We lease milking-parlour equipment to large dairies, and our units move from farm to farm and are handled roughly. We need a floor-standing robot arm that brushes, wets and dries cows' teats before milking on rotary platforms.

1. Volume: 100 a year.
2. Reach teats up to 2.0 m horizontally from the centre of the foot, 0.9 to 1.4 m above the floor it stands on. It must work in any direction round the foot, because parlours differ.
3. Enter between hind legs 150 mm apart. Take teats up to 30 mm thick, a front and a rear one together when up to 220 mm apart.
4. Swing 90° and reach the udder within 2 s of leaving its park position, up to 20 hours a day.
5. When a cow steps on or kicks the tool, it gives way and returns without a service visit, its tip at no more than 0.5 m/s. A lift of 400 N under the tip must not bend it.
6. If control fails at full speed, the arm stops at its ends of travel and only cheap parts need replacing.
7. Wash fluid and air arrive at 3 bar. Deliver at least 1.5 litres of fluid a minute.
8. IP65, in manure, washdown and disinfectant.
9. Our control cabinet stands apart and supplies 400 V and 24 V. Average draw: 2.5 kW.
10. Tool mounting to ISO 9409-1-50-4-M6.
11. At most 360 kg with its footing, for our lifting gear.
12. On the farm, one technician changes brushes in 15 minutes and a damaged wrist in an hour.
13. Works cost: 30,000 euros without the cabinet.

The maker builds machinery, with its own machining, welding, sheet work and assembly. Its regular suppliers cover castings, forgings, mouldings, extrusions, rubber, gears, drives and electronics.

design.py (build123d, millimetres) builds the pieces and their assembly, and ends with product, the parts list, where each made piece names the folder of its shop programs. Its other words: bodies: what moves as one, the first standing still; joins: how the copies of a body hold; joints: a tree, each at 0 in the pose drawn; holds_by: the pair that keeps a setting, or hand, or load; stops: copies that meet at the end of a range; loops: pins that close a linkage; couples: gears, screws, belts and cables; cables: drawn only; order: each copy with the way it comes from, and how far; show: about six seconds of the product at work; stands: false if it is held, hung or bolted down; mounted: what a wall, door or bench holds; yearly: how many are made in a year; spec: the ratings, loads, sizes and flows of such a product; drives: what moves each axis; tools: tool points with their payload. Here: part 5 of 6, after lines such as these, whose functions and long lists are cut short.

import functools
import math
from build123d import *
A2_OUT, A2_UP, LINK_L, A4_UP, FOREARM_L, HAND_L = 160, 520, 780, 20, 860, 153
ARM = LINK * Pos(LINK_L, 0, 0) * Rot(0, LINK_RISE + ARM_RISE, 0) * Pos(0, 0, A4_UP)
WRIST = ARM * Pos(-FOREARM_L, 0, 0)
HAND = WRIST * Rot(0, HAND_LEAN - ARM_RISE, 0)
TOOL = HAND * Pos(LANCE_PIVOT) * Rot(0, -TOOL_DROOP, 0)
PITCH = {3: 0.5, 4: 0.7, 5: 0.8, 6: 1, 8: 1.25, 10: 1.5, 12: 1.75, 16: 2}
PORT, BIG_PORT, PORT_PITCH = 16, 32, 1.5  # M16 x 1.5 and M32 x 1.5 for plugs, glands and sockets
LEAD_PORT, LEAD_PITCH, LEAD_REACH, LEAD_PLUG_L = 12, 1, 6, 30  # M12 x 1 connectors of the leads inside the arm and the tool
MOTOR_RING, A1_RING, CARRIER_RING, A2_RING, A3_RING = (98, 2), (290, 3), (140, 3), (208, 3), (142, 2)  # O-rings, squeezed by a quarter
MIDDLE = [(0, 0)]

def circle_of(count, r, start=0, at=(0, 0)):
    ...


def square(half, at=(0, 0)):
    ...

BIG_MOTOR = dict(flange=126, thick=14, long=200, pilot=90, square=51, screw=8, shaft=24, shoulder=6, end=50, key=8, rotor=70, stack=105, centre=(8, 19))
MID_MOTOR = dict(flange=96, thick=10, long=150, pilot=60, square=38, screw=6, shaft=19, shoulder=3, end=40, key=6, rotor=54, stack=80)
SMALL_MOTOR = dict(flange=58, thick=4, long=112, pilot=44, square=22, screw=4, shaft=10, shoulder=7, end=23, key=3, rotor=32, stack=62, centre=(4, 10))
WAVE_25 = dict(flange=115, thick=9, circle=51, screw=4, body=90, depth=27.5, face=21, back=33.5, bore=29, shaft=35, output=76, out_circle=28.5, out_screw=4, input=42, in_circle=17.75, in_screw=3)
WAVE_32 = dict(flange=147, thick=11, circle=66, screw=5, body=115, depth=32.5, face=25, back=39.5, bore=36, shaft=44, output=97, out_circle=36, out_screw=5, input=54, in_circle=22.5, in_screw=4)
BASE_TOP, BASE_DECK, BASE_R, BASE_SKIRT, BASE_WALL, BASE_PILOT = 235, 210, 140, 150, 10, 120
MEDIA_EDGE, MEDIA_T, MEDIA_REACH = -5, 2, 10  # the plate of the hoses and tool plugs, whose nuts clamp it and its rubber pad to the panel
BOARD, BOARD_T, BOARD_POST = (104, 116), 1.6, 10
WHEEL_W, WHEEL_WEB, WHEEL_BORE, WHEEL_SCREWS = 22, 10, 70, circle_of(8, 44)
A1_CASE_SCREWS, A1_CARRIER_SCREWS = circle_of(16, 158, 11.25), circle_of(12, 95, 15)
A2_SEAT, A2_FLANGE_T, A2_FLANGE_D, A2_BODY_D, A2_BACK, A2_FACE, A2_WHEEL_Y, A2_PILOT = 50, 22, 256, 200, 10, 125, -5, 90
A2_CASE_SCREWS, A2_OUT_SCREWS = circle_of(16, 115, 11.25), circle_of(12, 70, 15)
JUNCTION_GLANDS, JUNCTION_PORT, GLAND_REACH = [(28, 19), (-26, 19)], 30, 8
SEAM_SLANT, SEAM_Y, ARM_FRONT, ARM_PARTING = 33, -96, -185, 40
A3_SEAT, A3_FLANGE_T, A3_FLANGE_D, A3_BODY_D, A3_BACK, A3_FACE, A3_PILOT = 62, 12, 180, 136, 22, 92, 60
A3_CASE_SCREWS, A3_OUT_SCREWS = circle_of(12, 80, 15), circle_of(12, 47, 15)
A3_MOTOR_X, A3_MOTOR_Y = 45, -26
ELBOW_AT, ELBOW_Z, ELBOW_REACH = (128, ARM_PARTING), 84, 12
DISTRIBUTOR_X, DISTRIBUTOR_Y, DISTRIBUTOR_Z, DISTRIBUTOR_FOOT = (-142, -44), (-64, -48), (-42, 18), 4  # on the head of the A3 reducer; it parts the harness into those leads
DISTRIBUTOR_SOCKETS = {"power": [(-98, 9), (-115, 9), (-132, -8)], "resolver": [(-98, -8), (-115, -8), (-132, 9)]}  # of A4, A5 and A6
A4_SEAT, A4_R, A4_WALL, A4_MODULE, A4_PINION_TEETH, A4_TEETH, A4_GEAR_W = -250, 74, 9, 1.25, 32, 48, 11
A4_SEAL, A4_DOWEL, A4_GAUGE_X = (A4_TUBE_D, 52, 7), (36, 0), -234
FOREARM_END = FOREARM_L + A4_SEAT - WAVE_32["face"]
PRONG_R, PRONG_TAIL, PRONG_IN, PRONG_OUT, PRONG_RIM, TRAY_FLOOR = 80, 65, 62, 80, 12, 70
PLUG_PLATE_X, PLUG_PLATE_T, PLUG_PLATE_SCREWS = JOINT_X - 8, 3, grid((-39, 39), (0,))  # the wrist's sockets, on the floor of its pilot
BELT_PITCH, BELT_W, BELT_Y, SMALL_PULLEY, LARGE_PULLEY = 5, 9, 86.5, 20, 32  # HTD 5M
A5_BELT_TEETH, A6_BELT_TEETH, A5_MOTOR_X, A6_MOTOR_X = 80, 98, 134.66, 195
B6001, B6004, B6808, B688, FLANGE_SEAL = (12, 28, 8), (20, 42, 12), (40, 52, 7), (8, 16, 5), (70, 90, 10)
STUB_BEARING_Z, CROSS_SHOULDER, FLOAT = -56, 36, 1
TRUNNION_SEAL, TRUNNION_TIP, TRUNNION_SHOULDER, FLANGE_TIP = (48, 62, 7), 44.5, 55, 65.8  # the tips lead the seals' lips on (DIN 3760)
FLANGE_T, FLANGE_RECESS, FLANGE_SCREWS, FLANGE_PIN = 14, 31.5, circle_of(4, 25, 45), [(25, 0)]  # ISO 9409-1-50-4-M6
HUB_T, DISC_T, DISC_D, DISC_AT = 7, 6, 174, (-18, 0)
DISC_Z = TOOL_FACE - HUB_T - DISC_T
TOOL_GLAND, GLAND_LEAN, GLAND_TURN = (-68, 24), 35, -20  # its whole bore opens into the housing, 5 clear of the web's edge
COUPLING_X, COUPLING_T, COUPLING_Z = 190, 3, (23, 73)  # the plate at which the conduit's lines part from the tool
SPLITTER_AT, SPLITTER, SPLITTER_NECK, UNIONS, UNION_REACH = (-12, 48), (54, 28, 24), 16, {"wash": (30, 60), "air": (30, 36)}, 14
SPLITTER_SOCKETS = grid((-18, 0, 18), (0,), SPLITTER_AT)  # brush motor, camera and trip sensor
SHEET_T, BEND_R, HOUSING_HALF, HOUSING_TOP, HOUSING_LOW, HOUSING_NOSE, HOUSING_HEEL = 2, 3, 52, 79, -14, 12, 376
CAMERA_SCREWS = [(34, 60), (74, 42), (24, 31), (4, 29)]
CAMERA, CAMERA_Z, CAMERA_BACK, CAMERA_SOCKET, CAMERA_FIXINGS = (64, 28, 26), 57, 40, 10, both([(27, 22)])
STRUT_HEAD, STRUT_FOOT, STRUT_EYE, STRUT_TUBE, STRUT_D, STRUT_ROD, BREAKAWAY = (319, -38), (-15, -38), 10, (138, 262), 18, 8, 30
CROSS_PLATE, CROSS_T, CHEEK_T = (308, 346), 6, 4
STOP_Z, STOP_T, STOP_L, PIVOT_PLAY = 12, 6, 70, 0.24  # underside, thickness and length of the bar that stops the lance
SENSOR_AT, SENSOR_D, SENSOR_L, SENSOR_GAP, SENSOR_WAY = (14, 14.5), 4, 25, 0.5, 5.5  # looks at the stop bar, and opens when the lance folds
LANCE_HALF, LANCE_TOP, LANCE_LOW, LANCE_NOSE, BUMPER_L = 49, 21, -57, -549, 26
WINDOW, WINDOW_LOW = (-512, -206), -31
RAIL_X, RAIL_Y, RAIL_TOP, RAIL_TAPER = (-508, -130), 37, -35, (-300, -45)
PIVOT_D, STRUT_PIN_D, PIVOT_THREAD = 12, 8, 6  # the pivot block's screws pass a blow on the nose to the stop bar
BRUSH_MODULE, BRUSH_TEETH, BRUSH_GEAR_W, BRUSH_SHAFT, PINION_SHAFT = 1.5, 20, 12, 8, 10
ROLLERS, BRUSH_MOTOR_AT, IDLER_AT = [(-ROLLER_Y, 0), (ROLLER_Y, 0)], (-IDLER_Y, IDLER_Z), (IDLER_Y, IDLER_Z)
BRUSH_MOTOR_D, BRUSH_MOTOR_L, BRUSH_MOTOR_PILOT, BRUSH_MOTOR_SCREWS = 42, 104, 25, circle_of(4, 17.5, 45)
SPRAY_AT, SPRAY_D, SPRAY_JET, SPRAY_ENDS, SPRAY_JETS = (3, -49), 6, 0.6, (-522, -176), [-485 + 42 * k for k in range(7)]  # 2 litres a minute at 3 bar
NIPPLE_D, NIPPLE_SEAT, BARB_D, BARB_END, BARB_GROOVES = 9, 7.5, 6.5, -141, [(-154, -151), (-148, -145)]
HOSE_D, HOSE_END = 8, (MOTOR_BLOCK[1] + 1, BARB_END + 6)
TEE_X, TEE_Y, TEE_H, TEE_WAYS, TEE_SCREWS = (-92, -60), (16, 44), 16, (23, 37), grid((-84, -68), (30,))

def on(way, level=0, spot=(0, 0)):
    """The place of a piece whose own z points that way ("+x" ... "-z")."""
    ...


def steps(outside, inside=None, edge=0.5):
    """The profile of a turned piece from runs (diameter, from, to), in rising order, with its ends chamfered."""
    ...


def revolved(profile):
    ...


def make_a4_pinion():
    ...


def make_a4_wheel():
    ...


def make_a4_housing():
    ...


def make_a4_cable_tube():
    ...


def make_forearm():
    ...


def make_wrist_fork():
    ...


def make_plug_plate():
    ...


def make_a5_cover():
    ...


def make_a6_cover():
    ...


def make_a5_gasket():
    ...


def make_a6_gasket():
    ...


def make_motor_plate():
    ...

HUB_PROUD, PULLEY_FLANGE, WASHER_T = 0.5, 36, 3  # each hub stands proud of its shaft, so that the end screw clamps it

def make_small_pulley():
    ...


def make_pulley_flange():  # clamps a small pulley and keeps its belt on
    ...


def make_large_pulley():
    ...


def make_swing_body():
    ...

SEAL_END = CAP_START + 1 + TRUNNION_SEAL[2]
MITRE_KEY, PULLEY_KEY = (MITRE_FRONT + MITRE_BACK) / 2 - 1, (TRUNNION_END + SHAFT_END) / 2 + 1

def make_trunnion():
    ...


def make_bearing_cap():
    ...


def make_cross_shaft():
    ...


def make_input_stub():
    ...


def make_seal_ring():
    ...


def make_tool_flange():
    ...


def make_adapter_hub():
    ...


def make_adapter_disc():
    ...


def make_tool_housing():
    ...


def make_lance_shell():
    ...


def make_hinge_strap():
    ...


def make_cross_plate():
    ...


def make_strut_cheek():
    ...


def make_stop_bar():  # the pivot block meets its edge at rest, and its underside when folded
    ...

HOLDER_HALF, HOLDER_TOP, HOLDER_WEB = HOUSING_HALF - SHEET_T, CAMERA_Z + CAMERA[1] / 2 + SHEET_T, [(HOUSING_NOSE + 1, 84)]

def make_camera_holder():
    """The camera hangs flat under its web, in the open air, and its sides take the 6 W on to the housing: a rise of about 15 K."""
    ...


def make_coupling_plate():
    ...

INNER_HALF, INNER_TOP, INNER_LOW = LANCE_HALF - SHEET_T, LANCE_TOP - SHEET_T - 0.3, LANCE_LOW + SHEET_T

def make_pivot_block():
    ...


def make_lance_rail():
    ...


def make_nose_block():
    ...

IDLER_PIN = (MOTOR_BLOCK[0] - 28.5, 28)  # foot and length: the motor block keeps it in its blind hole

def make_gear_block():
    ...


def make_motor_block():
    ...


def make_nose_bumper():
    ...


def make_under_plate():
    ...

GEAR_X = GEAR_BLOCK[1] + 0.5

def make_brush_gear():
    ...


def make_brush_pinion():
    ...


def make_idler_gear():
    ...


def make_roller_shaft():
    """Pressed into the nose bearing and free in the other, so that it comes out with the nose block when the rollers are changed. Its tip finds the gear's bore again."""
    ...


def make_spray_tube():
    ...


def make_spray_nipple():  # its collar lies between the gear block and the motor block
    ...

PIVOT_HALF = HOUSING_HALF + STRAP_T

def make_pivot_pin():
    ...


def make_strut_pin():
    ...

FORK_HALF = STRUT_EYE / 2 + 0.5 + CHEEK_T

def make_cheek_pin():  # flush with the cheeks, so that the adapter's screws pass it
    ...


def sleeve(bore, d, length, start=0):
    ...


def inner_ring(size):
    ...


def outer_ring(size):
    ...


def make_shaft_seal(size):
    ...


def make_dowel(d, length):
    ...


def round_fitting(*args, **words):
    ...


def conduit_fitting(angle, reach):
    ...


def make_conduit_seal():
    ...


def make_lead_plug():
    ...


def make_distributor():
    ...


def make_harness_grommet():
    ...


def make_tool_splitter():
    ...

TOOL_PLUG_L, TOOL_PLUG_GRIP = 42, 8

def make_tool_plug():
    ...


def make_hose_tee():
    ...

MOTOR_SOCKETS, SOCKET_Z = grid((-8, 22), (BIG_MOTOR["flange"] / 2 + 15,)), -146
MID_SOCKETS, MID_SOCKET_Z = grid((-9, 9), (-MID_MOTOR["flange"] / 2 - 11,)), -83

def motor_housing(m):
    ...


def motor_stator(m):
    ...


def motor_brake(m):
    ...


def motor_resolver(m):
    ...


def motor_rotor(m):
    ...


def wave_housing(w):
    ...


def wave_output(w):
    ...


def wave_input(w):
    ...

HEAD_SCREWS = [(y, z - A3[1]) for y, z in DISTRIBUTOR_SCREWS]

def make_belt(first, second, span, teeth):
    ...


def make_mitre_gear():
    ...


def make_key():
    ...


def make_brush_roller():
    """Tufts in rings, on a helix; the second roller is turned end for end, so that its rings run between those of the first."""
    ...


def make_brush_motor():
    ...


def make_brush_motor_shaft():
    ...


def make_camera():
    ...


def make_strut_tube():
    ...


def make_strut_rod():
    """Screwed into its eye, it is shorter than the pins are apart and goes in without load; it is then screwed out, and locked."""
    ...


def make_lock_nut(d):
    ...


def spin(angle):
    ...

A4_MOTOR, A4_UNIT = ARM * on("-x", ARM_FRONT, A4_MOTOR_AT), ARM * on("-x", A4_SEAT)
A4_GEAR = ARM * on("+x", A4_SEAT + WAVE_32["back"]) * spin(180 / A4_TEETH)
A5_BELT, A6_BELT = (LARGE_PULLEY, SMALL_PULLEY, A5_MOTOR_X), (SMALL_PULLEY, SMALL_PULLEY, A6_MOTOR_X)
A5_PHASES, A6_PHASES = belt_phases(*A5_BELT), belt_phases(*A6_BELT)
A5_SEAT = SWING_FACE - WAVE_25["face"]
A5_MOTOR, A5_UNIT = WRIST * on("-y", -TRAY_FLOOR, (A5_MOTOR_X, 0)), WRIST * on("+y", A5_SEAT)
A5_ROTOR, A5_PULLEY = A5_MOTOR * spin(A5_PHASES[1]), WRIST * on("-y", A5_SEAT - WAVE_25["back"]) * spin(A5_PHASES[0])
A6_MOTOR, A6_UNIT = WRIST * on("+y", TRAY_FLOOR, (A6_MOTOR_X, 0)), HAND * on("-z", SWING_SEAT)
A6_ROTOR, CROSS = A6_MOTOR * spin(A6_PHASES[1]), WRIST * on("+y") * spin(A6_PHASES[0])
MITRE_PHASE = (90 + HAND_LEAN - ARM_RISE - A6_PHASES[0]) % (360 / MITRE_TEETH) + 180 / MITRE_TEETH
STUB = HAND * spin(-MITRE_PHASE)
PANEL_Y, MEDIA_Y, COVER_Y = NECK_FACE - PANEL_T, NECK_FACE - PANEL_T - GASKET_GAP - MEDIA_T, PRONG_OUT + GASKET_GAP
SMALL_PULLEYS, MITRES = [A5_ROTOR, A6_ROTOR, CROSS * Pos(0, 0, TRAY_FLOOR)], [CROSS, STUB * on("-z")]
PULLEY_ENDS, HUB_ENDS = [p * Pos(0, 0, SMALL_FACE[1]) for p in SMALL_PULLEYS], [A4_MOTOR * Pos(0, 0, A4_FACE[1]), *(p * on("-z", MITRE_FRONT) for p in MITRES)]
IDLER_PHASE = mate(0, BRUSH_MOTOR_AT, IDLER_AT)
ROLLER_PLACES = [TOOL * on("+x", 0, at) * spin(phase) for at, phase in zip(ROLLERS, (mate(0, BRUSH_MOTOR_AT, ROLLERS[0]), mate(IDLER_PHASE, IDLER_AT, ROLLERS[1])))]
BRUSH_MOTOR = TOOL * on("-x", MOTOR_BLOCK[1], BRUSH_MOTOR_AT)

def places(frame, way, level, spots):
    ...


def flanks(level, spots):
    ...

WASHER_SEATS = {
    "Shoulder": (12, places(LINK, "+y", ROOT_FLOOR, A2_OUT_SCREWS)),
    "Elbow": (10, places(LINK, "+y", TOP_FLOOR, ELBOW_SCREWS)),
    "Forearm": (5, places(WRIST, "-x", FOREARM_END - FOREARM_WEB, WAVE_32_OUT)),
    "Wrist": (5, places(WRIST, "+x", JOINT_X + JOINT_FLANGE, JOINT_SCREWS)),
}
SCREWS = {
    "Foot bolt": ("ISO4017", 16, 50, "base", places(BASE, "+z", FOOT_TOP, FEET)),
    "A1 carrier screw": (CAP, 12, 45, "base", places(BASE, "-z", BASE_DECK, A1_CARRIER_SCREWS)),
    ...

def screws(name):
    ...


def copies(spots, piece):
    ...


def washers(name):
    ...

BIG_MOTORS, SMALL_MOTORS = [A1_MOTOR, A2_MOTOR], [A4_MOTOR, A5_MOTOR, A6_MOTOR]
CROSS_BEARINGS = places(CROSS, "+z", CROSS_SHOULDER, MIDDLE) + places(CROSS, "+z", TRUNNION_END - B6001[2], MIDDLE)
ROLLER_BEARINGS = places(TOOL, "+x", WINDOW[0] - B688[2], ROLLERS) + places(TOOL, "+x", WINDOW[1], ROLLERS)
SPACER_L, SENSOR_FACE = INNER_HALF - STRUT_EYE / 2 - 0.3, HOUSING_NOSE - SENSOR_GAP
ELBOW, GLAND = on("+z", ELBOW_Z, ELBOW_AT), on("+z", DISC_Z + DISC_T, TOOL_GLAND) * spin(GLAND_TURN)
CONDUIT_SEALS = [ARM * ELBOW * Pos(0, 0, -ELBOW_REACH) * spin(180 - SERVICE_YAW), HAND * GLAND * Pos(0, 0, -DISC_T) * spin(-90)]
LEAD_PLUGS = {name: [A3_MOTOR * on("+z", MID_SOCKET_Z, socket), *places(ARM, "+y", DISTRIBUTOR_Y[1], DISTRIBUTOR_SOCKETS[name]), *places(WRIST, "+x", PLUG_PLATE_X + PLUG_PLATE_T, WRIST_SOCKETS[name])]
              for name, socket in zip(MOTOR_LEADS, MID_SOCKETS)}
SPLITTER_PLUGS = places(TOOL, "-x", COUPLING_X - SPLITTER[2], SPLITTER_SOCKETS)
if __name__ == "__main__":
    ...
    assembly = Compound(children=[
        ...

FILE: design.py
        ARM * ELBOW * conduit_fitting(90, ELBOW_REACH),  # Conduit elbow-1
        *copies(CONDUIT_SEALS, make_conduit_seal()),  # Conduit seal
        ARM * make_distributor(),  # Harness distributor-1
        *copies(LEAD_PLUGS["power"], make_lead_plug()),  # Motor lead plug
        *copies(LEAD_PLUGS["resolver"], make_lead_plug()),  # Resolver lead plug
        ARM * make_a4_housing(),  # A4 housing-1
        ARM * on("+x", ARM_FRONT) * make_a4_cable_tube(),  # A4 cable tube-1
        ARM * on("+x", ARM_FRONT) * make_harness_grommet(),  # Harness grommet-1
        *copies(SMALL_MOTORS, motor_housing(SMALL_MOTOR)),  # Wrist motor housing
        *copies(SMALL_MOTORS, motor_stator(SMALL_MOTOR)),  # Wrist motor stator
        *copies(SMALL_MOTORS, motor_brake(SMALL_MOTOR)),  # Wrist motor brake
        *copies(SMALL_MOTORS, motor_resolver(SMALL_MOTOR)),  # Wrist motor resolver
        *copies([A4_MOTOR, A5_ROTOR, A6_ROTOR], motor_rotor(SMALL_MOTOR)),  # Wrist motor rotor
        A4_MOTOR * make_a4_pinion(),  # A4 pinion-1
        A4_GEAR * make_a4_wheel(),  # A4 wheel-1
        A4_UNIT * wave_housing(WAVE_32),  # A4 reducer case-1
        A4_UNIT * wave_output(WAVE_32),  # A4 reducer output-1
        A4_UNIT * spin(-180 / A4_TEETH) * wave_input(WAVE_32),  # A4 reducer input-1
        WRIST * make_forearm(),  # Forearm-1
        WRIST * on("+x", FOREARM_END - A4_SEAL[2]) * make_shaft_seal(A4_SEAL),  # A4 seal-1
        WRIST * make_wrist_fork(),  # Wrist fork-1
        WRIST * on("+x", PLUG_PLATE_X) * make_plug_plate(),  # Plug plate-1
        WRIST * on("-y", -PRONG_OUT) * make_a5_gasket(),  # A5 gasket-1
        WRIST * on("+y", PRONG_OUT) * make_a6_gasket(),  # A6 gasket-1
        WRIST * on("-y", -COVER_Y) * make_a5_cover(),  # A5 cover-1
        WRIST * on("+y", COVER_Y) * make_a6_cover(),  # A6 cover-1
        *copies([A5_MOTOR, A6_MOTOR], make_motor_plate()),  # Motor plate
        *copies(SMALL_PULLEYS, make_small_pulley()),  # Small pulley
        *copies(PULLEY_ENDS, make_pulley_flange()),  # Pulley flange
        *copies(HUB_ENDS, sleeve(4.3, 12, WASHER_T)),  # Hub washer
        A5_PULLEY * make_large_pulley(),  # Large pulley-1
        WRIST * on("-y", -BELT_Y) * make_belt(*A5_BELT, A5_BELT_TEETH),  # A5 belt-1
        WRIST * on("+y", BELT_Y) * make_belt(*A6_BELT, A6_BELT_TEETH),  # A6 belt-1
        *copies([A5_UNIT, A6_UNIT], wave_housing(WAVE_25)),  # Wrist reducer case
        *copies([HAND * on("+y", A5_SEAT), A6_UNIT], wave_output(WAVE_25)),  # Wrist reducer output
        *copies([A5_UNIT * spin(-A5_PHASES[0]), A6_UNIT * spin(MITRE_PHASE)], wave_input(WAVE_25)),  # Wrist reducer input
        HAND * make_swing_body(),  # Swing body-1
        HAND * on("+y") * make_trunnion(),  # Trunnion-1
        WRIST * on("+y") * make_bearing_cap(),  # Bearing cap-1
        WRIST * on("-y", SEAL_END) * make_shaft_seal(TRUNNION_SEAL),  # Trunnion seal-1
        WRIST * on("+y", TRUNNION_SHOULDER) * inner_ring(B6808),  # Trunnion bearing inner ring-1
        WRIST * on("+y", TRUNNION_SHOULDER) * outer_ring(B6808),  # Trunnion bearing outer ring-1
        CROSS * make_cross_shaft(),  # Cross shaft-1
        *copies(CROSS_BEARINGS, inner_ring(B6001)),  # Cross bearing inner ring
        *copies(CROSS_BEARINGS, outer_ring(B6001)),  # Cross bearing outer ring
        STUB * make_input_stub(),  # Input stub-1
        STUB * Pos(0, 0, STUB_BEARING_Z) * inner_ring(B6004),  # Stub bearing inner ring-1
        STUB * Pos(0, 0, STUB_BEARING_Z) * outer_ring(B6004),  # Stub bearing outer ring-1
        *copies(MITRES, make_mitre_gear()),  # Mitre gear
        *copies([CROSS * Pos(0, 0, MITRE_KEY), CROSS * Pos(0, 0, PULLEY_KEY), STUB * Pos(0, 0, -MITRE_KEY)], make_key()),  # Key
        HAND * make_seal_ring(),  # Seal ring-1
        HAND * Pos(0, 0, 1 - HAND_L) * make_shaft_seal(FLANGE_SEAL),  # Flange seal-1
        HAND * make_tool_flange(),  # Tool flange-1
        HAND * on("-z", 8 - HAND_L, FLANGE_PIN[0]) * make_dowel(6, 24),  # Flange dowel-1
        HAND * make_adapter_hub(),  # Adapter hub-1
        HAND * Pos(0, 0, DISC_Z) * make_adapter_disc(),  # Adapter disc-1
        HAND * GLAND * conduit_fitting(GLAND_LEAN, DISC_T),  # Conduit gland-1
        TOOL * make_tool_housing(),  # Tool housing-1
        *copies(flanks(HOUSING_HALF, MIDDLE), make_hinge_strap()),  # Hinge strap
        TOOL * Pos(0, 0, HOUSING_LOW) * make_cross_plate(),  # Cross plate-1
        *copies([TOOL * on("-y", y) for y in (CHEEK_T - FORK_HALF, FORK_HALF)], make_strut_cheek()),  # Strut cheek
        TOOL * Pos(0, 0, STOP_Z) * make_stop_bar(),  # Stop bar-1
        TOOL * make_camera_holder(),  # Camera holder-1
        *copies(places(TOOL, "+y", SHEET_T - HOLDER_HALF, CAMERA_SCREWS) + places(TOOL, "-y", HOLDER_HALF - SHEET_T, CAMERA_SCREWS), make_lock_nut(5)),  # Holder nut
        TOOL * make_camera(),  # Camera-1
        TOOL * on("+x", COUPLING_X) * make_coupling_plate(),  # Coupling plate-1
        TOOL * make_tool_splitter(),  # Tool splitter-1
        TOOL * on("+x", COUPLING_X + SPLITTER_NECK - TOOL_PLUG_GRIP, SPLITTER_AT) * make_tool_plug(),  # Tool plug-1
        *copies(places(TOOL, "+x", COUPLING_X + COUPLING_T, UNIONS.values()), round_fitting([(16, 10)], HOSE_D, reach=UNION_REACH, across=19)),  # Hose union
        SPLITTER_PLUGS[0] * make_lead_plug(),  # Brush plug-1
        *copies([SPLITTER_PLUGS[1], TOOL * on("+x", CAMERA_BACK + CAMERA_SOCKET, (0, CAMERA_Z))], make_lead_plug()),  # Camera plug
        SPLITTER_PLUGS[2] * make_lead_plug(),  # Sensor plug-1
        TOOL * on("+y") * make_pivot_pin(),  # Pivot pin-1
        *copies(flanks(PIVOT_HALF, MIDDLE), sleeve(5.3, 20, 2)),  # Pivot washer
        TOOL * make_strut_tube(),  # Gas spring tube-1
        TOOL * make_strut_rod(),  # Gas spring rod-1
        TOOL * on("+y", 0, STRUT_HEAD) * make_cheek_pin(),  # Cheek pin-1
        TOOL * on("+y", 0, STRUT_FOOT) * make_strut_pin(),  # Strut pin-1
        *copies(flanks(INNER_HALF - SPACER_L, [STRUT_FOOT]), sleeve(STRUT_PIN_D + 0.2, 12, SPACER_L)),  # Strut spacer
        TOOL * make_lance_shell(),  # Lance shell-1
        *copies([TOOL * on("-y", y) for y in (-RAIL_Y, INNER_HALF)], make_lance_rail()),  # Lance rail
        TOOL * Pos(0, 0, LANCE_LOW) * make_under_plate(),  # Under plate-1
        TOOL * make_hose_tee(),  # Hose tee-1
        TOOL * make_pivot_block(),  # Pivot block-1
        TOOL * on("-x", SENSOR_FACE, SENSOR_AT) * revolved(steps([(SENSOR_D, 0, SENSOR_L)], edge=0.2)),  # Trip sensor-1
        TOOL * make_motor_block(),  # Motor block-1
        TOOL * make_gear_block(),  # Gear block-1
        TOOL * make_nose_block(),  # Nose block-1
        TOOL * make_nose_bumper(),  # Nose bumper-1
        TOOL * Pos(0, *SPRAY_AT) * make_spray_tube(),  # Spray tube-1
        TOOL * on("+x", SPRAY_ENDS[0] - 1, SPRAY_AT) * make_dowel(SPRAY_D - 2, 8),  # Spray plug-1
        TOOL * on("+x", 0, SPRAY_AT) * make_spray_nipple(),  # Spray nipple-1
        TOOL * on("+x", HOSE_END[0], SPRAY_AT) * sleeve(BARB_D, HOSE_D, HOSE_END[1] - HOSE_END[0]),  # Spray hose-1
        TOOL * on("+x", BARB_GROOVES[0][0] + 1, SPRAY_AT) * sleeve(HOSE_D - 0.2, HOSE_D + 1, 7),  # Hose clip-1
        BRUSH_MOTOR * make_brush_motor(),  # Brush motor-1
        BRUSH_MOTOR * make_brush_motor_shaft(),  # Brush motor shaft-1
        TOOL * on("+x", GEAR_X, BRUSH_MOTOR_AT) * make_brush_pinion(),  # Brush pinion-1
        *copies([place * Pos(0, 0, GEAR_X) for place in ROLLER_PLACES], make_brush_gear()),  # Brush gear
        TOOL * on("+x", GEAR_X, IDLER_AT) * spin(IDLER_PHASE) * make_idler_gear(),  # Idler gear-1
        TOOL * on("+x", IDLER_PIN[0], IDLER_AT) * make_dowel(BRUSH_SHAFT, IDLER_PIN[1]),  # Idler pin-1
        *copies(ROLLER_PLACES, make_roller_shaft()),  # Roller shaft
        *copies([place * on(way, sum(WINDOW) / 2) for place, way in zip(ROLLER_PLACES, ("+z", "-z"))], make_brush_roller()),  # Brush roller
        *copies(ROLLER_BEARINGS, inner_ring(B688)),  # Roller bearing inner ring
        *copies(ROLLER_BEARINGS, outer_ring(B688)),  # Roller bearing outer ring
        *washers("Shoulder"),  # Shoulder washer
        *washers("Elbow"),  # Elbow washer
        *washers("Forearm"),  # Forearm washer
        *washers("Wrist"),  # Wrist washer
        *screws("Foot bolt"),  # Foot bolt
        *screws("A1 carrier screw"),  # A1 carrier screw
        *screws("Panel screw"),  # Panel screw
        *screws("Media plate screw"),  # Media plate screw
        *screws("Stop rod screw"),  # Stop rod screw
        *screws("Stop post screw"),  # Stop post screw
        *screws("Roof screw"),  # Roof screw
        *screws("Earth screw"),  # Earth screw
        *screws("Power plug screw"),  # Power plug screw
        *screws("Converter box screw"),  # Converter box screw
        *screws("Board screw"),  # Board screw
        *screws("Converter lid screw"),  # Converter lid screw
        *screws("A1 case screw"),  # A1 case screw
        *screws("Stop dog screw"),  # Stop dog screw
        *screws("Column earth screw"),  # Column earth screw
        *screws("A1 wheel screw"),  # A1 wheel screw
        *screws("A1 motor screw"),  # A1 motor screw
        *screws("A2 motor screw"),  # A2 motor screw
        *screws("A1 pinion screw"),  # A1 pinion screw
        *screws("A2 pinion screw"),  # A2 pinion screw
        *screws("A2 wheel screw"),  # A2 wheel screw
        *screws("A2 case screw"),  # A2 case screw
        *screws("Column plate screw"),  # Column plate screw
        *screws("Junction box screw"),  # Junction box screw
        *screws("Terminal screw"),  # Terminal screw
        *screws("Junction lid screw"),  # Junction lid screw
        *screws("Shoulder screw"),  # Shoulder screw
        *screws("Elbow screw"),  # Elbow screw
        *screws("Link cover screw"),  # Link cover screw
        *screws("Lug screw"),  # Lug screw
        *screws("A3 case screw"),  # A3 case screw
        *screws("A3 motor screw"),  # A3 motor screw
        *screws("Distributor screw"),  # Distributor screw
        *screws("Rear cover screw"),  # Rear cover screw
        *screws("Clamp screw"),  # Clamp screw
        *screws("Load hole screw"),  # Load hole screw
        *screws("A4 housing screw"),  # A4 housing screw
        *screws("A4 motor screw"),  # A4 motor screw
        *screws("A4 case screw"),  # A4 case screw
        *screws("A4 wheel screw"),  # A4 wheel screw
        *screws("Forearm screw"),  # Forearm screw
        *screws("Wrist screw"),  # Wrist screw
        *screws("A5 motor screw"),  # A5 motor screw
        *screws("A6 motor screw"),  # A6 motor screw
        *screws("Motor plate screw"),  # Motor plate screw
        *screws("Plug plate screw"),  # Plug plate screw
        *screws("A5 case screw"),  # A5 case screw
        *screws("Bearing cap screw"),  # Bearing cap screw
        *screws("Wrist cover screw"),  # Wrist cover screw
        *screws("Test port screw"),  # Test port screw
        *screws("A5 pulley screw"),  # A5 pulley screw
        *screws("A4 pinion screw"),  # A4 pinion screw
        *screws("A5 rotor screw"),  # A5 rotor screw

        *screws("A6 rotor screw"),  # A6 rotor screw
        *screws("Cross pulley screw"),  # Cross pulley screw
        *screws("Cross gear screw"),  # Cross gear screw
        *screws("Stub gear screw"),  # Stub gear screw
        *screws("Swing body screw"),  # Swing body screw
        *screws("Trunnion screw"),  # Trunnion screw
        *screws("A6 case screw"),  # A6 case screw
        *screws("Input stub screw"),  # Input stub screw
        *screws("Flange screw"),  # Flange screw
        *screws("Adapter screw"),  # Adapter screw
        *screws("Camera screw"),  # Camera screw
        *screws("Holder screw"),  # Holder screw
        *screws("Pivot screw"),  # Pivot screw
        *screws("Cheek pin screw"),  # Cheek pin screw
        *screws("Hose tee screw"),  # Hose tee screw
        *screws("Gear block screw"),  # Gear block screw
        *screws("Gear block foot screw"),  # Gear block foot screw
        *screws("Lance screw"),  # Lance screw
        *screws("Pivot block screw"),  # Pivot block screw
        *screws("Rail screw"),  # Rail screw
        *screws("Strut pin screw"),  # Strut pin screw
        *screws("Under plate screw"),  # Under plate screw
        *screws("Bumper screw"),  # Bumper screw
        *screws("Brush motor screw"),  # Brush motor screw
    ])


# ---- Pieces
ORANGE, BLACK, GREY, STAINLESS, STEEL = "#f2480c paint", "black paint", "#8d9496 paint", "stainless steel", "bright steel"
CAST, ALU, INOX, ALLOY, ACETAL = "aluminium A356", "aluminium 6061-T6", "stainless steel 316", "alloy steel 42CrMo4", "acetal (POM)"
MADE = {
    ("mild steel S235", "#5d5a52 paint"): ["Floor plate"],
    ("ductile iron", BLACK): ["Base"],
    ("steel DC01", GREY): ["Interface panel"],
    ("steel DC01", "#2a2226 paint"): ["Roof plate"],
    (ALU, BLACK): ["Converter box", "Converter lid", "Junction box", "Junction lid"],
    ("FR4", "green plastic"): ["Resolver converter board"],
    (CAST, ORANGE): ["Column", "Link arm", "Arm housing", "Rear cover", "A4 housing", "Forearm", "Wrist fork", "A5 cover", "A6 cover"],
    (ALU, ORANGE): ["Swing body", "Seal ring", "Shoulder cover", "Elbow cover"],
    (ALU, "aluminium"): ["Small pulley", "Large pulley", "Bearing cap", "Motor plate", "Plug plate", "Pivot block"],
    ("aluminium 5052-H32", "aluminium"): ["Camera holder"],
    ("PA12", "black plastic"): ["Conduit clamp"],
    # The gears are finish-hobbed in bar that comes quenched and tempered, so that no heat warps their teeth; the flanks bear 390 MPa at rated torque
    (ALLOY, "blackened steel"): ["Main pinion", "A4 pinion", "A4 wheel", "A1 wheel", "A2 wheel", "Cross shaft", "Input stub"],
    (ALLOY, "nickel"): ["Trunnion", "Stop dog", "Stop slider"],
    ("steel C45", "nickel"): ["A1 cable tube", "A4 cable tube"],
    ("steel C45", ORANGE): ["Stop pin"],
    ("rubber NBR", "black rubber"): ["A5 gasket", "A6 gasket", "Rear gasket", "Converter pad", "Junction pad", "Media pad"],
    ("foam", "black rubber"): ["Converter gasket", "Junction gasket", "Panel gasket", "Shoulder gasket", "Elbow gasket"],  # closed-cell EPDM
    (INOX, STAINLESS): ["Column plate", "Pulley flange", "Tool flange", "Adapter hub", "Adapter disc", "Tool housing", "Hinge strap", "Cross plate", "Strut cheek", "Stop bar", "Lance shell", "Under plate",
                        "Spray tube", "Spray nipple", "Roller shaft", "Brush pinion", "Media plate", "Crush sleeve", "Bending pin", "Lance rail", "Coupling plate"],
    ("stainless steel 420", STAINLESS): ["Pivot pin", "Strut pin", "Cheek pin", "Stop rod"],
    (ACETAL, "white plastic"): ["Motor block", "Gear block", "Nose block", "Brush gear", "Idler gear"],
    (ACETAL, "black plastic"): ["Nose bumper"],
    ("structural steel S355", "nickel"): ["Stop post"],
}


def bought(name, material, finish, grams, threads=()):
    return {"bought": name, "material": material, "finish": finish, "grams": grams, **({"threads": list(threads)} if threads else {})}


def tapped(spots, d, a, b, axis="z", male=False, pitch=None):
    at = lambda level, spot: list(on("+" + axis, level, spot).position)
    return [{"male": male, "d": d, "pitch": pitch or (PORT_PITCH if d in (PORT, BIG_PORT) else PITCH[d]), "from": at(a, spot), "to": at(b, spot)} for spot in spots]


def stub(d=PORT, reach=8):
    return tapped(MIDDLE, d, 0, -reach, male=True)


def lead_sockets(spots, face, way, axis):
    return tapped(spots, LEAD_PORT, face, face - way * (LEAD_REACH + 1), axis, pitch=LEAD_PITCH)


def lead_plug(kind):
    return bought(f"round connector M12 x 1, {kind}, IP67", "brass", "nickel", 20, tapped(MIDDLE, LEAD_PORT, 0, -LEAD_REACH, male=True, pitch=LEAD_PITCH))


def motor_pieces(name, label, kilograms, threads=()):
    shares = {"housing": ("aluminium", BLACK, 0.24), "stator": ("copper", "copper", 0.4), "brake": ("steel", "blackened steel", 0.12), "resolver": ("steel", STEEL, 0.02), "rotor": ("steel", STEEL, 0.22)}
    return {f"{name} {part}": bought(label, material, finish, round(1000 * kilograms * share), threads if part == "housing" else ()) for part, (material, finish, share) in shares.items()}


def wave_pieces(name, label, w, grams):
    return {f"{name} case": bought(label, "alloy steel", ORANGE, grams[0]),
            f"{name} output": bought(label, "bearing steel", STEEL, grams[1], tapped(circle_of(12, w["out_circle"], 15), w["out_screw"], w["face"], w["face"] - 10)),
            f"{name} input": bought(label, "alloy steel", STEEL, grams[2], tapped(circle_of(6, w["in_circle"]), w["in_screw"], -w["back"], -w["depth"] - 0.6))}


def bearing_pieces(name, label, grams=None):
    return {f"{name} bearing {ring} ring": bought(label, "bearing steel", STEEL, round(grams * share, 1)) if grams else {"bought": label} for ring, share in (("inner", 0.3), ("outer", 0.7))}


A1_REDUCER = "cycloidal reducer, hollow, 36 to 1, 1470 N m, with angular contact main bearings for 4000 N m tilting moment and lip seal"
A2_REDUCER = "cycloidal reducer, 45 to 1, 1600 N m, with angular contact main bearings for 4000 N m tilting moment and lip seal"
A3_REDUCER = "cycloidal reducer, hollow, with right-angle input, 123 to 1, 600 N m, with angular contact main bearings for 2000 N m tilting moment and lip seal"
BRUSH_DRIVE = "brushless planetary gear motor 42 mm, 24 V, 3.5 A, 60 W at the shaft, 350 rpm, 1.6 N m, keyed 10 mm shaft, with encoder, IP67"
GAS_SPRING = "gas spring with eyes 8/18, stroke 60, length 332 to 340 by its threaded eye, 800 N, oil-damped to 0.03 m/s on extension, stainless"
pieces = {name: {"folder": name.lower().replace(" ", "_"), "material": material, "finish": finish} for (material, finish), names in MADE.items() for name in names}
pieces["Stop dowel"] = {"folder": "stop_dowel", "material": INOX, "finish": STAINLESS}
HIGH_TENSILE = [f"{name} screw" for name in ("A1 carrier", "A1 case", "A1 wheel", "A1 motor", "A2 motor", "A2 wheel", "A2 case", "Shoulder", "Elbow", "A3 case", "A3 motor", "A4 housing", "A4 motor", "A4 case", "A4 wheel",
                                             "Forearm", "Wrist", "A5 case", "Bearing cap", "A5 pulley", "Swing body", "A6 case", "Input stub", "Flange", "Stop dog", "Stop rod", "Stop post")]  # the others are stainless
DRY = [f"{name} screw" for name in ("Earth", "Column earth", "Power plug", "Converter box", "Test port", "Lug", "Load hole", "Holder", "Gear block", "Gear block foot", "Lance", "Under plate", "Bumper")]  # in lock nuts or plastic, earth contacts, or plugs
SCREW_CLASSES = dict.fromkeys(HIGH_TENSILE, " class 12.9 zinc flake") | {"Pivot block screw": " stainless A4-80"}
for name, (standard, d, length, _, _) in SCREWS.items():
    pieces[name] = {"bought": f"{standard} M{d}x{length}" + SCREW_CLASSES.get(name, "") + " with thread lock" * (name not in DRY), "finish": "zinc steel" if name in HIGH_TENSILE else STAINLESS}
pieces |= {f"{name} O-ring": {"bought": f"ORING {bore}x{cord}", "material": "rubber NBR", "finish": "black rubber"} for name, (bore, cord) in {"Motor": MOTOR_RING, "A1": A1_RING, "Carrier": CARRIER_RING, "A2": A2_RING, "A3": A3_RING}.items()}
pieces |= {f"{name} nut": {"bought": f"ISO10511 M{d}", "finish": STAINLESS} for name, d in {"Power plug": 4, "Converter box": 5, "Holder": 5, "Earth": 6}.items()}
pieces |= {f"{name} washer": {"bought": f"ISO7089 M{d} 300 HV, captive on its screw", "finish": "zinc steel"} for name, (d, _) in WASHER_SEATS.items()}
for name in ("A1 case screw", "A4 case screw", "A4 housing screw", "A6 case screw", "Rear cover screw", "Wrist screw", "Test port screw", "Lug screw", "Load hole screw"):
    pieces[name]["finish"] = "#c8340a paint"
pieces["Stop pin"]["threads"] = tapped(MIDDLE, 10, -16, -3, male=True)
pieces |= motor_pieces("Main motor", "AC servomotor 400 V, 3.4 kW, 12 N m, 4500 rpm, with resolver, thermal protector and 24 V holding brake 20 N m", 11.5, tapped(MOTOR_SOCKETS, PORT, SOCKET_Z, SOCKET_Z - 10))
pieces |= motor_pieces("Elbow motor", "AC servomotor 400 V, 1.4 kW, 4.5 N m, 4500 rpm, with resolver, thermal protector and 24 V holding brake 8 N m", 5, lead_sockets(MID_SOCKETS, MID_SOCKET_Z, 1, "z"))
pieces |= motor_pieces("Wrist motor", "AC servomotor 400 V, 0.6 kW, 1.3 N m, 6000 rpm, with flying leads, resolver, thermal protector and 24 V holding brake 2 N m", 1.4)
for name, m in (("Main", BIG_MOTOR), ("Wrist", SMALL_MOTOR)):
    pieces[f"{name} motor rotor"]["threads"] = tapped(MIDDLE, m["centre"][0], m["end"], m["end"] - m["centre"][1])
pieces |= wave_pieces("A4 reducer", "strain wave reducer, size 32 with 36 mm hollow shaft, lip seals and crossed roller bearing for 580 N m tilting moment (38 kN static), 50 to 1, 76 N m, 216 N m peak", WAVE_32, (3060, 900, 400))
pieces |= wave_pieces("Wrist reducer", "strain wave reducer, high-torque size 25 with lip seals and crossed roller bearing, 50 to 1, 72 N m average, 127 N m peak", WAVE_25, (1430, 420, 200))
pieces |= bearing_pieces("Trunnion", "sealed ball bearing 6808-2RS C3, 40 x 52 x 7", 34) | bearing_pieces("Cross", "BEARING 6001") | bearing_pieces("Stub", "BEARING 6004")
pieces |= bearing_pieces("Roller", "sealed stainless ball bearing 688-2RS, 8 x 16 x 5", 4)
pieces |= {
    "A1 reducer case": bought(A1_REDUCER, "alloy steel", ORANGE, 14000),
    "A1 reducer carrier": bought(A1_REDUCER, "alloy steel", STEEL, 19000, tapped(A1_CARRIER_SCREWS, 12, BASE_TOP, BASE_TOP + 26)),
    "A1 reducer input": bought(A1_REDUCER, "alloy steel", STEEL, 2600, tapped(WHEEL_SCREWS, 6, 0, -13)),
    "A2 reducer case": bought(A2_REDUCER, "alloy steel", ORANGE, 8000),
    "A2 reducer output": bought(A2_REDUCER, "alloy steel", STEEL, 14000, tapped(A2_OUT_SCREWS, 12, A2_FACE, A2_FACE - 26)),
    "A2 reducer input": bought(A2_REDUCER, "alloy steel", STEEL, 1600, tapped(WHEEL_SCREWS, 6, 0, -13)),
    "A3 reducer case": bought(A3_REDUCER, "alloy steel", ORANGE, 6000, tapped(square(MID_MOTOR["square"], (A3_MOTOR_Y, 0)), 6, A3_MOTOR_X, A3_MOTOR_X - 12, "x")
                              + tapped(HEAD_SCREWS, 4, DISTRIBUTOR_X[1], DISTRIBUTOR_X[1] + 10, "x")),
    "A3 reducer output": bought(A3_REDUCER, "alloy steel", STEEL, 5000, tapped(A3_OUT_SCREWS, 10, A3_FACE, A3_FACE - 24)),
    "A3 reducer input": bought(A3_REDUCER, "alloy steel", STEEL, 220),
    "Floor anchor": bought("resin anchor M16 with washer and nut", "steel", "zinc steel", 140),  # its 125 mm in the concrete are left off
    "Power plug": bought("heavy-duty modular connector, size 10B, 500 V, two modules of 3 x 40 A, one of 20 x 16 A, and earth, bulkhead housing with hood, IP65", "aluminium", "#b4b2ac paint", 380),
    # No plug of the panel goes into another's socket
    "Supply plug": bought("round power connector, L-coded, 4 pins and earth, 63 V, 16 A, M16 panel socket with cable plug, IP67", "PA6", "black plastic", 45, stub(reach=MEDIA_REACH)),
    "Signal plug": bought("round signal connector, A-coded, 5 pins, 60 V, 4 A, M16 panel socket with cable plug, IP67", "PA6", "black plastic", 45, stub(reach=MEDIA_REACH)),
    "Ethernet plug": bought("round data connector, X-coded, 8 pins, shielded, M16 panel socket with cable plug, IP67", "PA6", "black plastic", 45, stub(reach=MEDIA_REACH)),
    "Capped socket": bought("round panel socket M16, B-coded, 5 pins, with sealing cap, IP67", "PA6", "black plastic", 25, stub(reach=MEDIA_REACH)),
    "Resolver plug": bought("round push-pull connector, M16 panel thread, 40 pins, shielded, panel socket with cable plug, IP67", "brass", "nickel", 110, stub()),
    "Angled plug": bought("round push-pull connector, M16 panel thread, 40 pins, shielded, angled socket with cable plug, IP67", "brass", "nickel", 170, stub()),
    "Motor plug": bought("servomotor cable plug, keyed, 630 V, 20 A, IP67", "brass", "nickel", 90, stub()),
    "Hose fitting": bought("reducing push-in bulkhead fitting M16 x 1.5, for 12 mm and 8 mm tube, 10 bar", "stainless steel", STAINLESS, 35, stub(reach=MEDIA_REACH)),
    "Cable gland": bought("cable gland M16 x 1.5, IP68", "brass", "nickel", 25, stub(reach=GLAND_REACH)),
    "Earth gland": bought("cable gland M16 x 1.5 with a seal for two wires of 4, IP68", "brass", "nickel", 25, stub(reach=GLAND_REACH)),
    "Hose tee": bought("push-in tee block for 8 mm tube with a non-return valve in each inlet, opening at 0.3 bar, 10 bar", "stainless steel", STAINLESS, 60, tapped(TEE_SCREWS, 4, INNER_LOW, INNER_LOW + 8)),
    "Trip sensor": bought("inductive proximity switch, smooth barrel 4 x 25, flush in metal, 24 V PNP, 1.5 mm range, IP67", "stainless steel", STAINLESS, 3),
    "Spray hose": bought("polyurethane hose 8 x 6, 10 bar", "TPU", "white plastic", 1),  # the end of the wash line that lies on the nipple; the rest is among the cables
    "Hose clip": bought("stepless ear clamp for 8 mm hose, stainless", "stainless steel", STAINLESS, 1),
    "Earth lug": bought("crimp ring terminal M6, 4-6 mm2", "copper", "tin", 2),
    "Terminal strip": bought("terminal strip, 12 poles at 5 mm, 630 V, 24 A, with earth contact to its screws", "PA6", "grey plastic", 25),
    "Signal strip": bought("terminal strip, 16 poles at 3.5 mm, 160 V, 8 A, with screen contact to its screws", "PA6", "grey plastic", 22),
    "Elbow grommet": bought("split multi-cable grommet and strain relief sleeve 34, for five cables of 8 to 12", "rubber NBR", "black rubber", 5),
    "Cable entry seal": bought("split multi-cable entry grommet 34 with lip and strain relief, for five cables of 8 to 12, IP66", "rubber NBR", "black rubber", 10),
    "Relief plug": bought("drain and relief plug M16 x 1.5, opens outward at 0.05 bar, IP66", "PA6", "black plastic", 6, stub()),
    "Stop ring": bought("polyurethane buffer ring 16 x 30 x 16, 90 Shore A", "rubber", "#3a3a3a plastic", 10),
    "Slider ring": bought("polyurethane buffer ring 16 x 30 x 8, 90 Shore A", "rubber", "#3a3a3a plastic", 5),
    "Shoulder stop ring": bought("polyurethane buffer ring 24 x 38 x 16, 90 Shore A", "rubber", "#3a3a3a plastic", 13),
    "Joint dowel": {"bought": "ISO2338 6x16", "finish": STEEL},
    "Foot pin": {"bought": "ISO2338 12x30", "finish": STAINLESS},
    "Hub washer": bought("hardened shaft end washer 4.3 x 12 x 3", "hardened steel", "blackened steel", 2.3),
    "Spray plug": {"bought": "ISO2338 4x8", "finish": STAINLESS},
    "Conduit elbow": bought("swept swivel conduit elbow 90 degrees, M32 x 1.5, IP66", "PA6", "black plastic", 45, stub(BIG_PORT, ELBOW_REACH)),
    "Conduit gland": bought("swept swivel conduit gland 35 degrees, M32 x 1.5, IP66", "PA6", "black plastic", 30, stub(BIG_PORT, DISC_T)),
    "Conduit seal": bought("multiple sealing insert 26 x 10 for M32 fittings, for lines of 9, 8 and 8, IP66", "rubber NBR", "black rubber", 5),
    "Harness distributor": bought("shielded motor distribution box, 630 V, with clamps and spring terminals for a power and a feedback cable, six M12 sockets and two leads", "aluminium", BLACK, 160,
                                  lead_sockets(sum(DISTRIBUTOR_SOCKETS.values(), []), DISTRIBUTOR_Y[1], 1, "y")),
    "Motor lead plug": lead_plug("M-coded, 6 pins for phases, earth and brake, 630 V, 8 A"),
    "Resolver lead plug": lead_plug("A-coded, 8 pins, shielded"),
    "Tool splitter": bought("bulkhead distribution box, M16 hybrid inlet to three coded M12 sockets, IP67", "PA6", "black plastic", 60,
                            tapped([SPLITTER_AT], PORT, COUPLING_X, COUPLING_X + SPLITTER_NECK, "x", True) + lead_sockets(SPLITTER_SOCKETS, COUPLING_X - SPLITTER[2], -1, "x")),
    "Tool plug": bought("round hybrid cable plug M16 x 1.5, keyed, 2 pins of 10 A, 4 for signals and 4 for Ethernet, IP67", "brass", "nickel", 45, tapped(MIDDLE, PORT, 0, TOOL_PLUG_GRIP)),
    "Brush plug": lead_plug("L-coded, 4 pins, 63 V, 16 A"),
    "Camera plug": lead_plug("Y-coded, 8 pins for 24 V and Ethernet, shielded"),
    "Sensor plug": lead_plug("A-coded, 3 pins"),
    "Hose union": bought("push-in bulkhead union M16 x 1.5 for 8 mm tube, 10 bar", "stainless steel", STAINLESS, 25, stub(reach=UNION_REACH)),
    "Oil plug": bought("screw plug DIN908 M16x1.5, steel, hexagon socket 8, with sealing ring", "steel", "#c8340a paint", 22, stub(reach=12)),
    "A1 buffer": bought("polyurethane stop buffer 40 x 46 on a steel core, stud M10", "steel", "#3a3a3a plastic", 150, stub(10, 18)),
    "Board standoff": bought("hexagon standoff M3 x 10, male and female", "brass", "nickel", 2, stub(3, 4.5) + tapped(MIDDLE, 3, BOARD_POST, BOARD_POST - 6)),
    "Cable tube seal": bought("rotary shaft seal 55 x 72 x 8, type A, nbr", "rubber NBR", "black rubber", 22),
    "A4 seal": bought("rotary shaft seal 28 x 52 x 7, type A, nbr", "rubber NBR", "black rubber", 15),
    "Trunnion seal": bought("rotary shaft seal 48 x 62 x 7, type A, nbr, stainless spring", "rubber NBR", "black rubber", 14),
    "Flange seal": bought("rotary shaft seal 70 x 90 x 10, type A, nbr", "rubber NBR", "black rubber", 40),
    "A5 belt": bought("timing belt HTD 5M, 5 mm pitch, 9 wide, endless, 400 long, 80 teeth", "rubber", "black rubber", 12) | {"flexible": True},
    "A6 belt": bought("timing belt HTD 5M, 5 mm pitch, 9 wide, endless, 490 long, 98 teeth", "rubber", "black rubber", 15) | {"flexible": True},
    "Mitre gear": bought("hardened mitre gear, module 1.5, 24 teeth, bore 10 with keyway", "hardened steel", "blackened steel", 70),
    "Key": bought("parallel key DIN 6885 A 3 x 3 x 10", "steel C45", STEEL, 0.7),
    "Flange dowel": {"bought": "ISO2338 6x24", "finish": STAINLESS},
    "Idler pin": {"bought": "ISO2338 8x28", "finish": STAINLESS},
    "Camera": bought("3D time-of-flight camera 24 V 6 W, IP67, M12 socket", "aluminium", BLACK, 110, tapped(CAMERA_FIXINGS, 4, HOLDER_TOP - SHEET_T, HOLDER_TOP - SHEET_T - 8)
                     + lead_sockets([(0, CAMERA_Z)], CAMERA_BACK + CAMERA_SOCKET, 1, "x")),
    "Pinion washer": bought("shaft end washer 8.4 x 36 x 3", "steel", "blackened steel", 23),
    "Panel nut": bought("lock nut for glands and sockets M16 x 1.5", "brass", "nickel", 5, tapped(MIDDLE, PORT, 0, 4)),
    "Junction grommet": bought("split cable grommet and strain relief sleeve 30, for cables of 4, 10 and 12", "rubber NBR", "black rubber", 7),
    "Harness grommet": bought("split cable grommet and strain relief sleeve 23, for two cables of 7 and two of 5", "rubber NBR", "black rubber", 4),
    "Pivot washer": bought("large washer 5.3 x 20 x 2, stainless", "stainless steel", STAINLESS, 5),
    "Gas spring tube": bought(GAS_SPRING, "stainless steel", STAINLESS, 150),
    "Gas spring rod": bought(GAS_SPRING, "stainless steel", "chrome", 90),
    "Motor cap": bought("blanking plug for a hole of 8, polyethylene", "LDPE", "#b3202a plastic", 0.4),
    "Cable tie": bought("cable tie 4.8 x 160, UV-stable", "PA6", "black plastic", 1),
    "Strut spacer": bought("spacer sleeve 8.2 x 12, acetal", ACETAL, "white plastic", 4),
    "Brush motor": bought(BRUSH_DRIVE, "stainless steel", STAINLESS, 620, tapped(BRUSH_MOTOR_SCREWS, 4, 0, -7)),
    "Brush motor shaft": bought(BRUSH_DRIVE, "stainless steel", STEEL, 20),
    "Brush roller": bought("teat brush roller 70 x 305, soft polyester tufts stapled in a PP core, hexagon bore 10", "PP", "#0f8f3f plastic", 190),
}

# ---- Bodies, joints and drives
COUNTS = {name: len(entry[4]) for name, entry in SCREWS.items()} | {f"{name} washer": len(seats) for name, (_, seats) in WASHER_SEATS.items()}
COUNTS |= {"Floor anchor": 8, "Foot pin": 2, "Stop rod": 2, "Stop post": 2, "Bending pin": 2, "Shoulder stop ring": 2, "Hose fitting": 2, "Panel nut": 10, "Board standoff": 4, "Angled plug": 2, "Cable gland": 4, "Motor plug": 4, "Motor plate": 2, "Power plug nut": 4,
           "Converter box nut": 4, "Earth nut": 2, "Motor O-ring": 2, "Motor cap": 2, "Cable tie": 3, "Hinge strap": 2, "Strut cheek": 2, "Pivot washer": 2, "Strut spacer": 2, "Brush roller": 2, "Brush gear": 2,
           "Motor lead plug": 6, "Resolver lead plug": 6, "Holder nut": 8, "Hose union": 2, "Camera plug": 2, "Lance rail": 2}


def numbered(name, first, last):
    return ", ".join(f"{name}-{k}" for k in range(first, last + 1))


def every(text):
    """The copies named in a text; a name without a number stands for all of its copies."""
    return [copy for name in text.split(", ") for copy in ([name] if name.rpartition("-")[2].isdigit() else [f"{name}-{k + 1}" for k in range(COUNTS.get(name, 1))])]


def motor(name, number, *more):
    return ", ".join(f"{name} motor {part}-{number}" for part in ("housing", "stator", "brake", "resolver", *more))


def lead_plugs(first, last):
    return f"{numbered('Motor lead plug', first, last)}, {numbered('Resolver lead plug', first, last)}"


def rings(name, number=1):
    return f"{name} bearing inner ring-{number}, {name} bearing outer ring-{number}"


BODIES = {
    "base": "Floor plate, Base",
    "slider": "Stop slider",
    "column": f"Column, A1 reducer case, A2 reducer case, Cable tube seal, {numbered('Oil plug', 1, 5)}, A1 buffer, Stop pin, Column plate, Junction pad, Junction box, Junction grommet, Signal strip, Terminal strip, "
              f"Junction gasket, Junction lid, Stop dog, Bending pin, Shoulder stop ring, Cable entry seal-1, Earth lug-3, Earth lug-4, "
              f"A1 O-ring, A2 O-ring, Motor O-ring, Motor cap, Cable gland, Earth gland, Motor plug, {motor('Main', 1)}, {motor('Main', 2)}",
    "A1 input": "A1 reducer input, A1 wheel", "A1 rotor": "Main motor rotor-1, Main pinion-1, Pinion washer-1",
    "A2 input": "A2 reducer input, A2 wheel", "A2 rotor": "Main motor rotor-2, Main pinion-2, Pinion washer-2",
    "link": "Link arm, A2 reducer output, A3 reducer output, Shoulder washer, Elbow washer, Joint dowel-1, Joint dowel-2, Shoulder gasket, Shoulder cover, Elbow gasket, Elbow cover, Cable entry seal-2",
    "arm": f"Arm housing, A3 reducer case, A3 O-ring, Elbow grommet, Rear gasket, Rear cover, Conduit clamp, Conduit elbow, A4 housing, A4 cable tube, Harness grommet, A4 reducer case, "
           f"Conduit seal-1, Harness distributor, {lead_plugs(1, 4)}, Relief plug, Oil plug-7, Oil plug-8, Stop dowel, Stop ring, Joint dowel-3, Joint dowel-4, {motor('Elbow', 1)}, {motor('Wrist', 1)}",
    "A3 rotor": "Elbow motor rotor, A3 reducer input",
    "A4 input": "A4 reducer input, A4 wheel", "A4 rotor": "Wrist motor rotor-1, A4 pinion, Hub washer-1",
    "forearm": f"Forearm, A4 reducer output, Wrist fork, A5 gasket, A6 gasket, A5 cover, A6 cover, Motor plate, A5 belt, A6 belt, Wrist reducer case-1, Bearing cap, Trunnion bearing outer ring, "
               f"Plug plate, {lead_plugs(5, 6)}, Trunnion seal, A4 seal, Forearm washer, Wrist washer, Joint dowel-5, Joint dowel-6, {motor('Wrist', 2)}, {motor('Wrist', 3)}",
    "A5 input": "Wrist reducer input-1, Large pulley", "A5 rotor": "Wrist motor rotor-2, Small pulley-1, Pulley flange-1", "A6 rotor": "Wrist motor rotor-3, Small pulley-2, Pulley flange-2",
    "swing": "Swing body, Wrist reducer output-1, Wrist reducer case-2, Trunnion, Trunnion bearing inner ring, Cross bearing outer ring-1, Cross bearing outer ring-2, Stub bearing outer ring, Seal ring, Flange seal",
    "cross shaft": "Cross shaft, Cross bearing inner ring-1, Cross bearing inner ring-2, Mitre gear-1, Hub washer-2, Key-1, Key-2, Small pulley-3, Pulley flange-3",
    "A6 input": "Wrist reducer input-2, Input stub, Stub bearing inner ring, Mitre gear-2, Hub washer-3, Key-3",
    "tool": "Tool flange, Wrist reducer output-2, Flange dowel, Adapter hub, Adapter disc, Conduit gland, Tool housing, Hinge strap, Cross plate, Strut cheek, Stop bar, Camera holder, Camera, Pivot pin, Pivot washer, Cheek pin, "
            f"Conduit seal-2, Holder nut, Coupling plate, Tool splitter, Tool plug, Hose union, Brush plug, Camera plug, Sensor plug, {numbered('Panel nut', 8, 10)}",
    "strut tube": "Gas spring tube", "strut rod": "Gas spring rod",
    "lance": "Lance shell, Lance rail, Under plate, Pivot block, Motor block, Gear block, Nose block, Nose bumper, Spray tube, Spray plug, Spray nipple, Spray hose, Hose clip, Brush motor, Idler pin, Strut pin, Strut spacer, Hose tee, Trip sensor, "
             + numbered("Roller bearing outer ring", 1, 4),
    "brush drive": "Brush motor shaft, Brush pinion", "idler": "Idler gear",
    "near roller": "Roller shaft-1, Brush roller-1, Brush gear-1, Roller bearing inner ring-1, Roller bearing inner ring-3",
    "far roller": "Roller shaft-2, Brush roller-2, Brush gear-2, Roller bearing inner ring-2, Roller bearing inner ring-4",
}


def point(frame, *at):
    return [round(v, 4) for v in (frame * Pos(*at)).position]


def toward(frame, way):
    return [round(v, 6) for v in Plane(frame * on(way)).z_dir]


def move(frame, *by):
    return [round(v, 4) for v in (frame * Pos(*by)).position - frame.position]


def hinge(name, carrier, body, place, span=None, **words):
    return {"name": name, "type": "hinge", "on": carrier, "moves": body, "at": point(place, 0, 0, 0), "axis": toward(place, "+z"), **({"range": span} if span else {}), **words}


def turning(body, carrier, place):
    return hinge(body, carrier, body, place)


def about(low, high, now):
    return [low - now, high - now]


def couple(follower, driver, ratio, pair, **words):
    return {"follows": follower, "drive": driver, **({"ratio": ratio} if ratio else {}), "between": every(pair), **words}


def drive(joint, name, number, rated, peak, speed, **words):
    return {"joint": joint, "by": [f"{name} motor stator-{number}", f"{name} motor rotor-{number}"], "rated": rated, "peak": peak, "speed": speed, "brake": True, **words}


# ---- Order of assembly
def put(text, frame=None, way=None, travel=60, **words):
    return [{"put": [text] if text[0] == "@" else every(text), **({"from": toward(frame, way), "travel": travel} if way else {}), **words}]


def fasten(*names, travel=0):
    """Each set of screws, one step for each way that they point."""
    found = []
    for name in names:
        _, d, length, _, spots = SCREWS[name]
        ways = {}
        for copy, spot in zip(every(name), spots):
            ways.setdefault(tuple(round(v, 4) + 0 for v in toward(spot, "+z")), []).append(copy)
        found += [{"put": group, "from": list(way), "travel": travel or length + 2 * d} for way, group in ways.items()]
    return found


def group(name, *parts):
    return [{"group": name, "steps": [step for part in parts for step in part]}]


def main_motor(axis, number, place):
    return group(f"{axis} motor", put(motor("Main", number, "rotor")), put(f"Motor cap-{number}", place, "+y", 20), put(f"Motor O-ring-{number}", place, "+z"),
                 put(f"Main pinion-{number}", place, "+z"), put(f"Pinion washer-{number}", place, "+z"), fasten(f"{axis} pinion screw"))


def wrist_motor(axis, number, place):
    return group(f"{axis} motor", put(motor("Wrist", number, "rotor")), put(f"Motor plate-{number - 1}", place, "+z"), fasten(f"{axis} motor screw"), put(f"Small pulley-{number - 1}", place, "+z"))


def unit(name, number=1, output="output"):
    return f"{name} case-{number}, {name} {output}-{number}, {name} input-{number}"
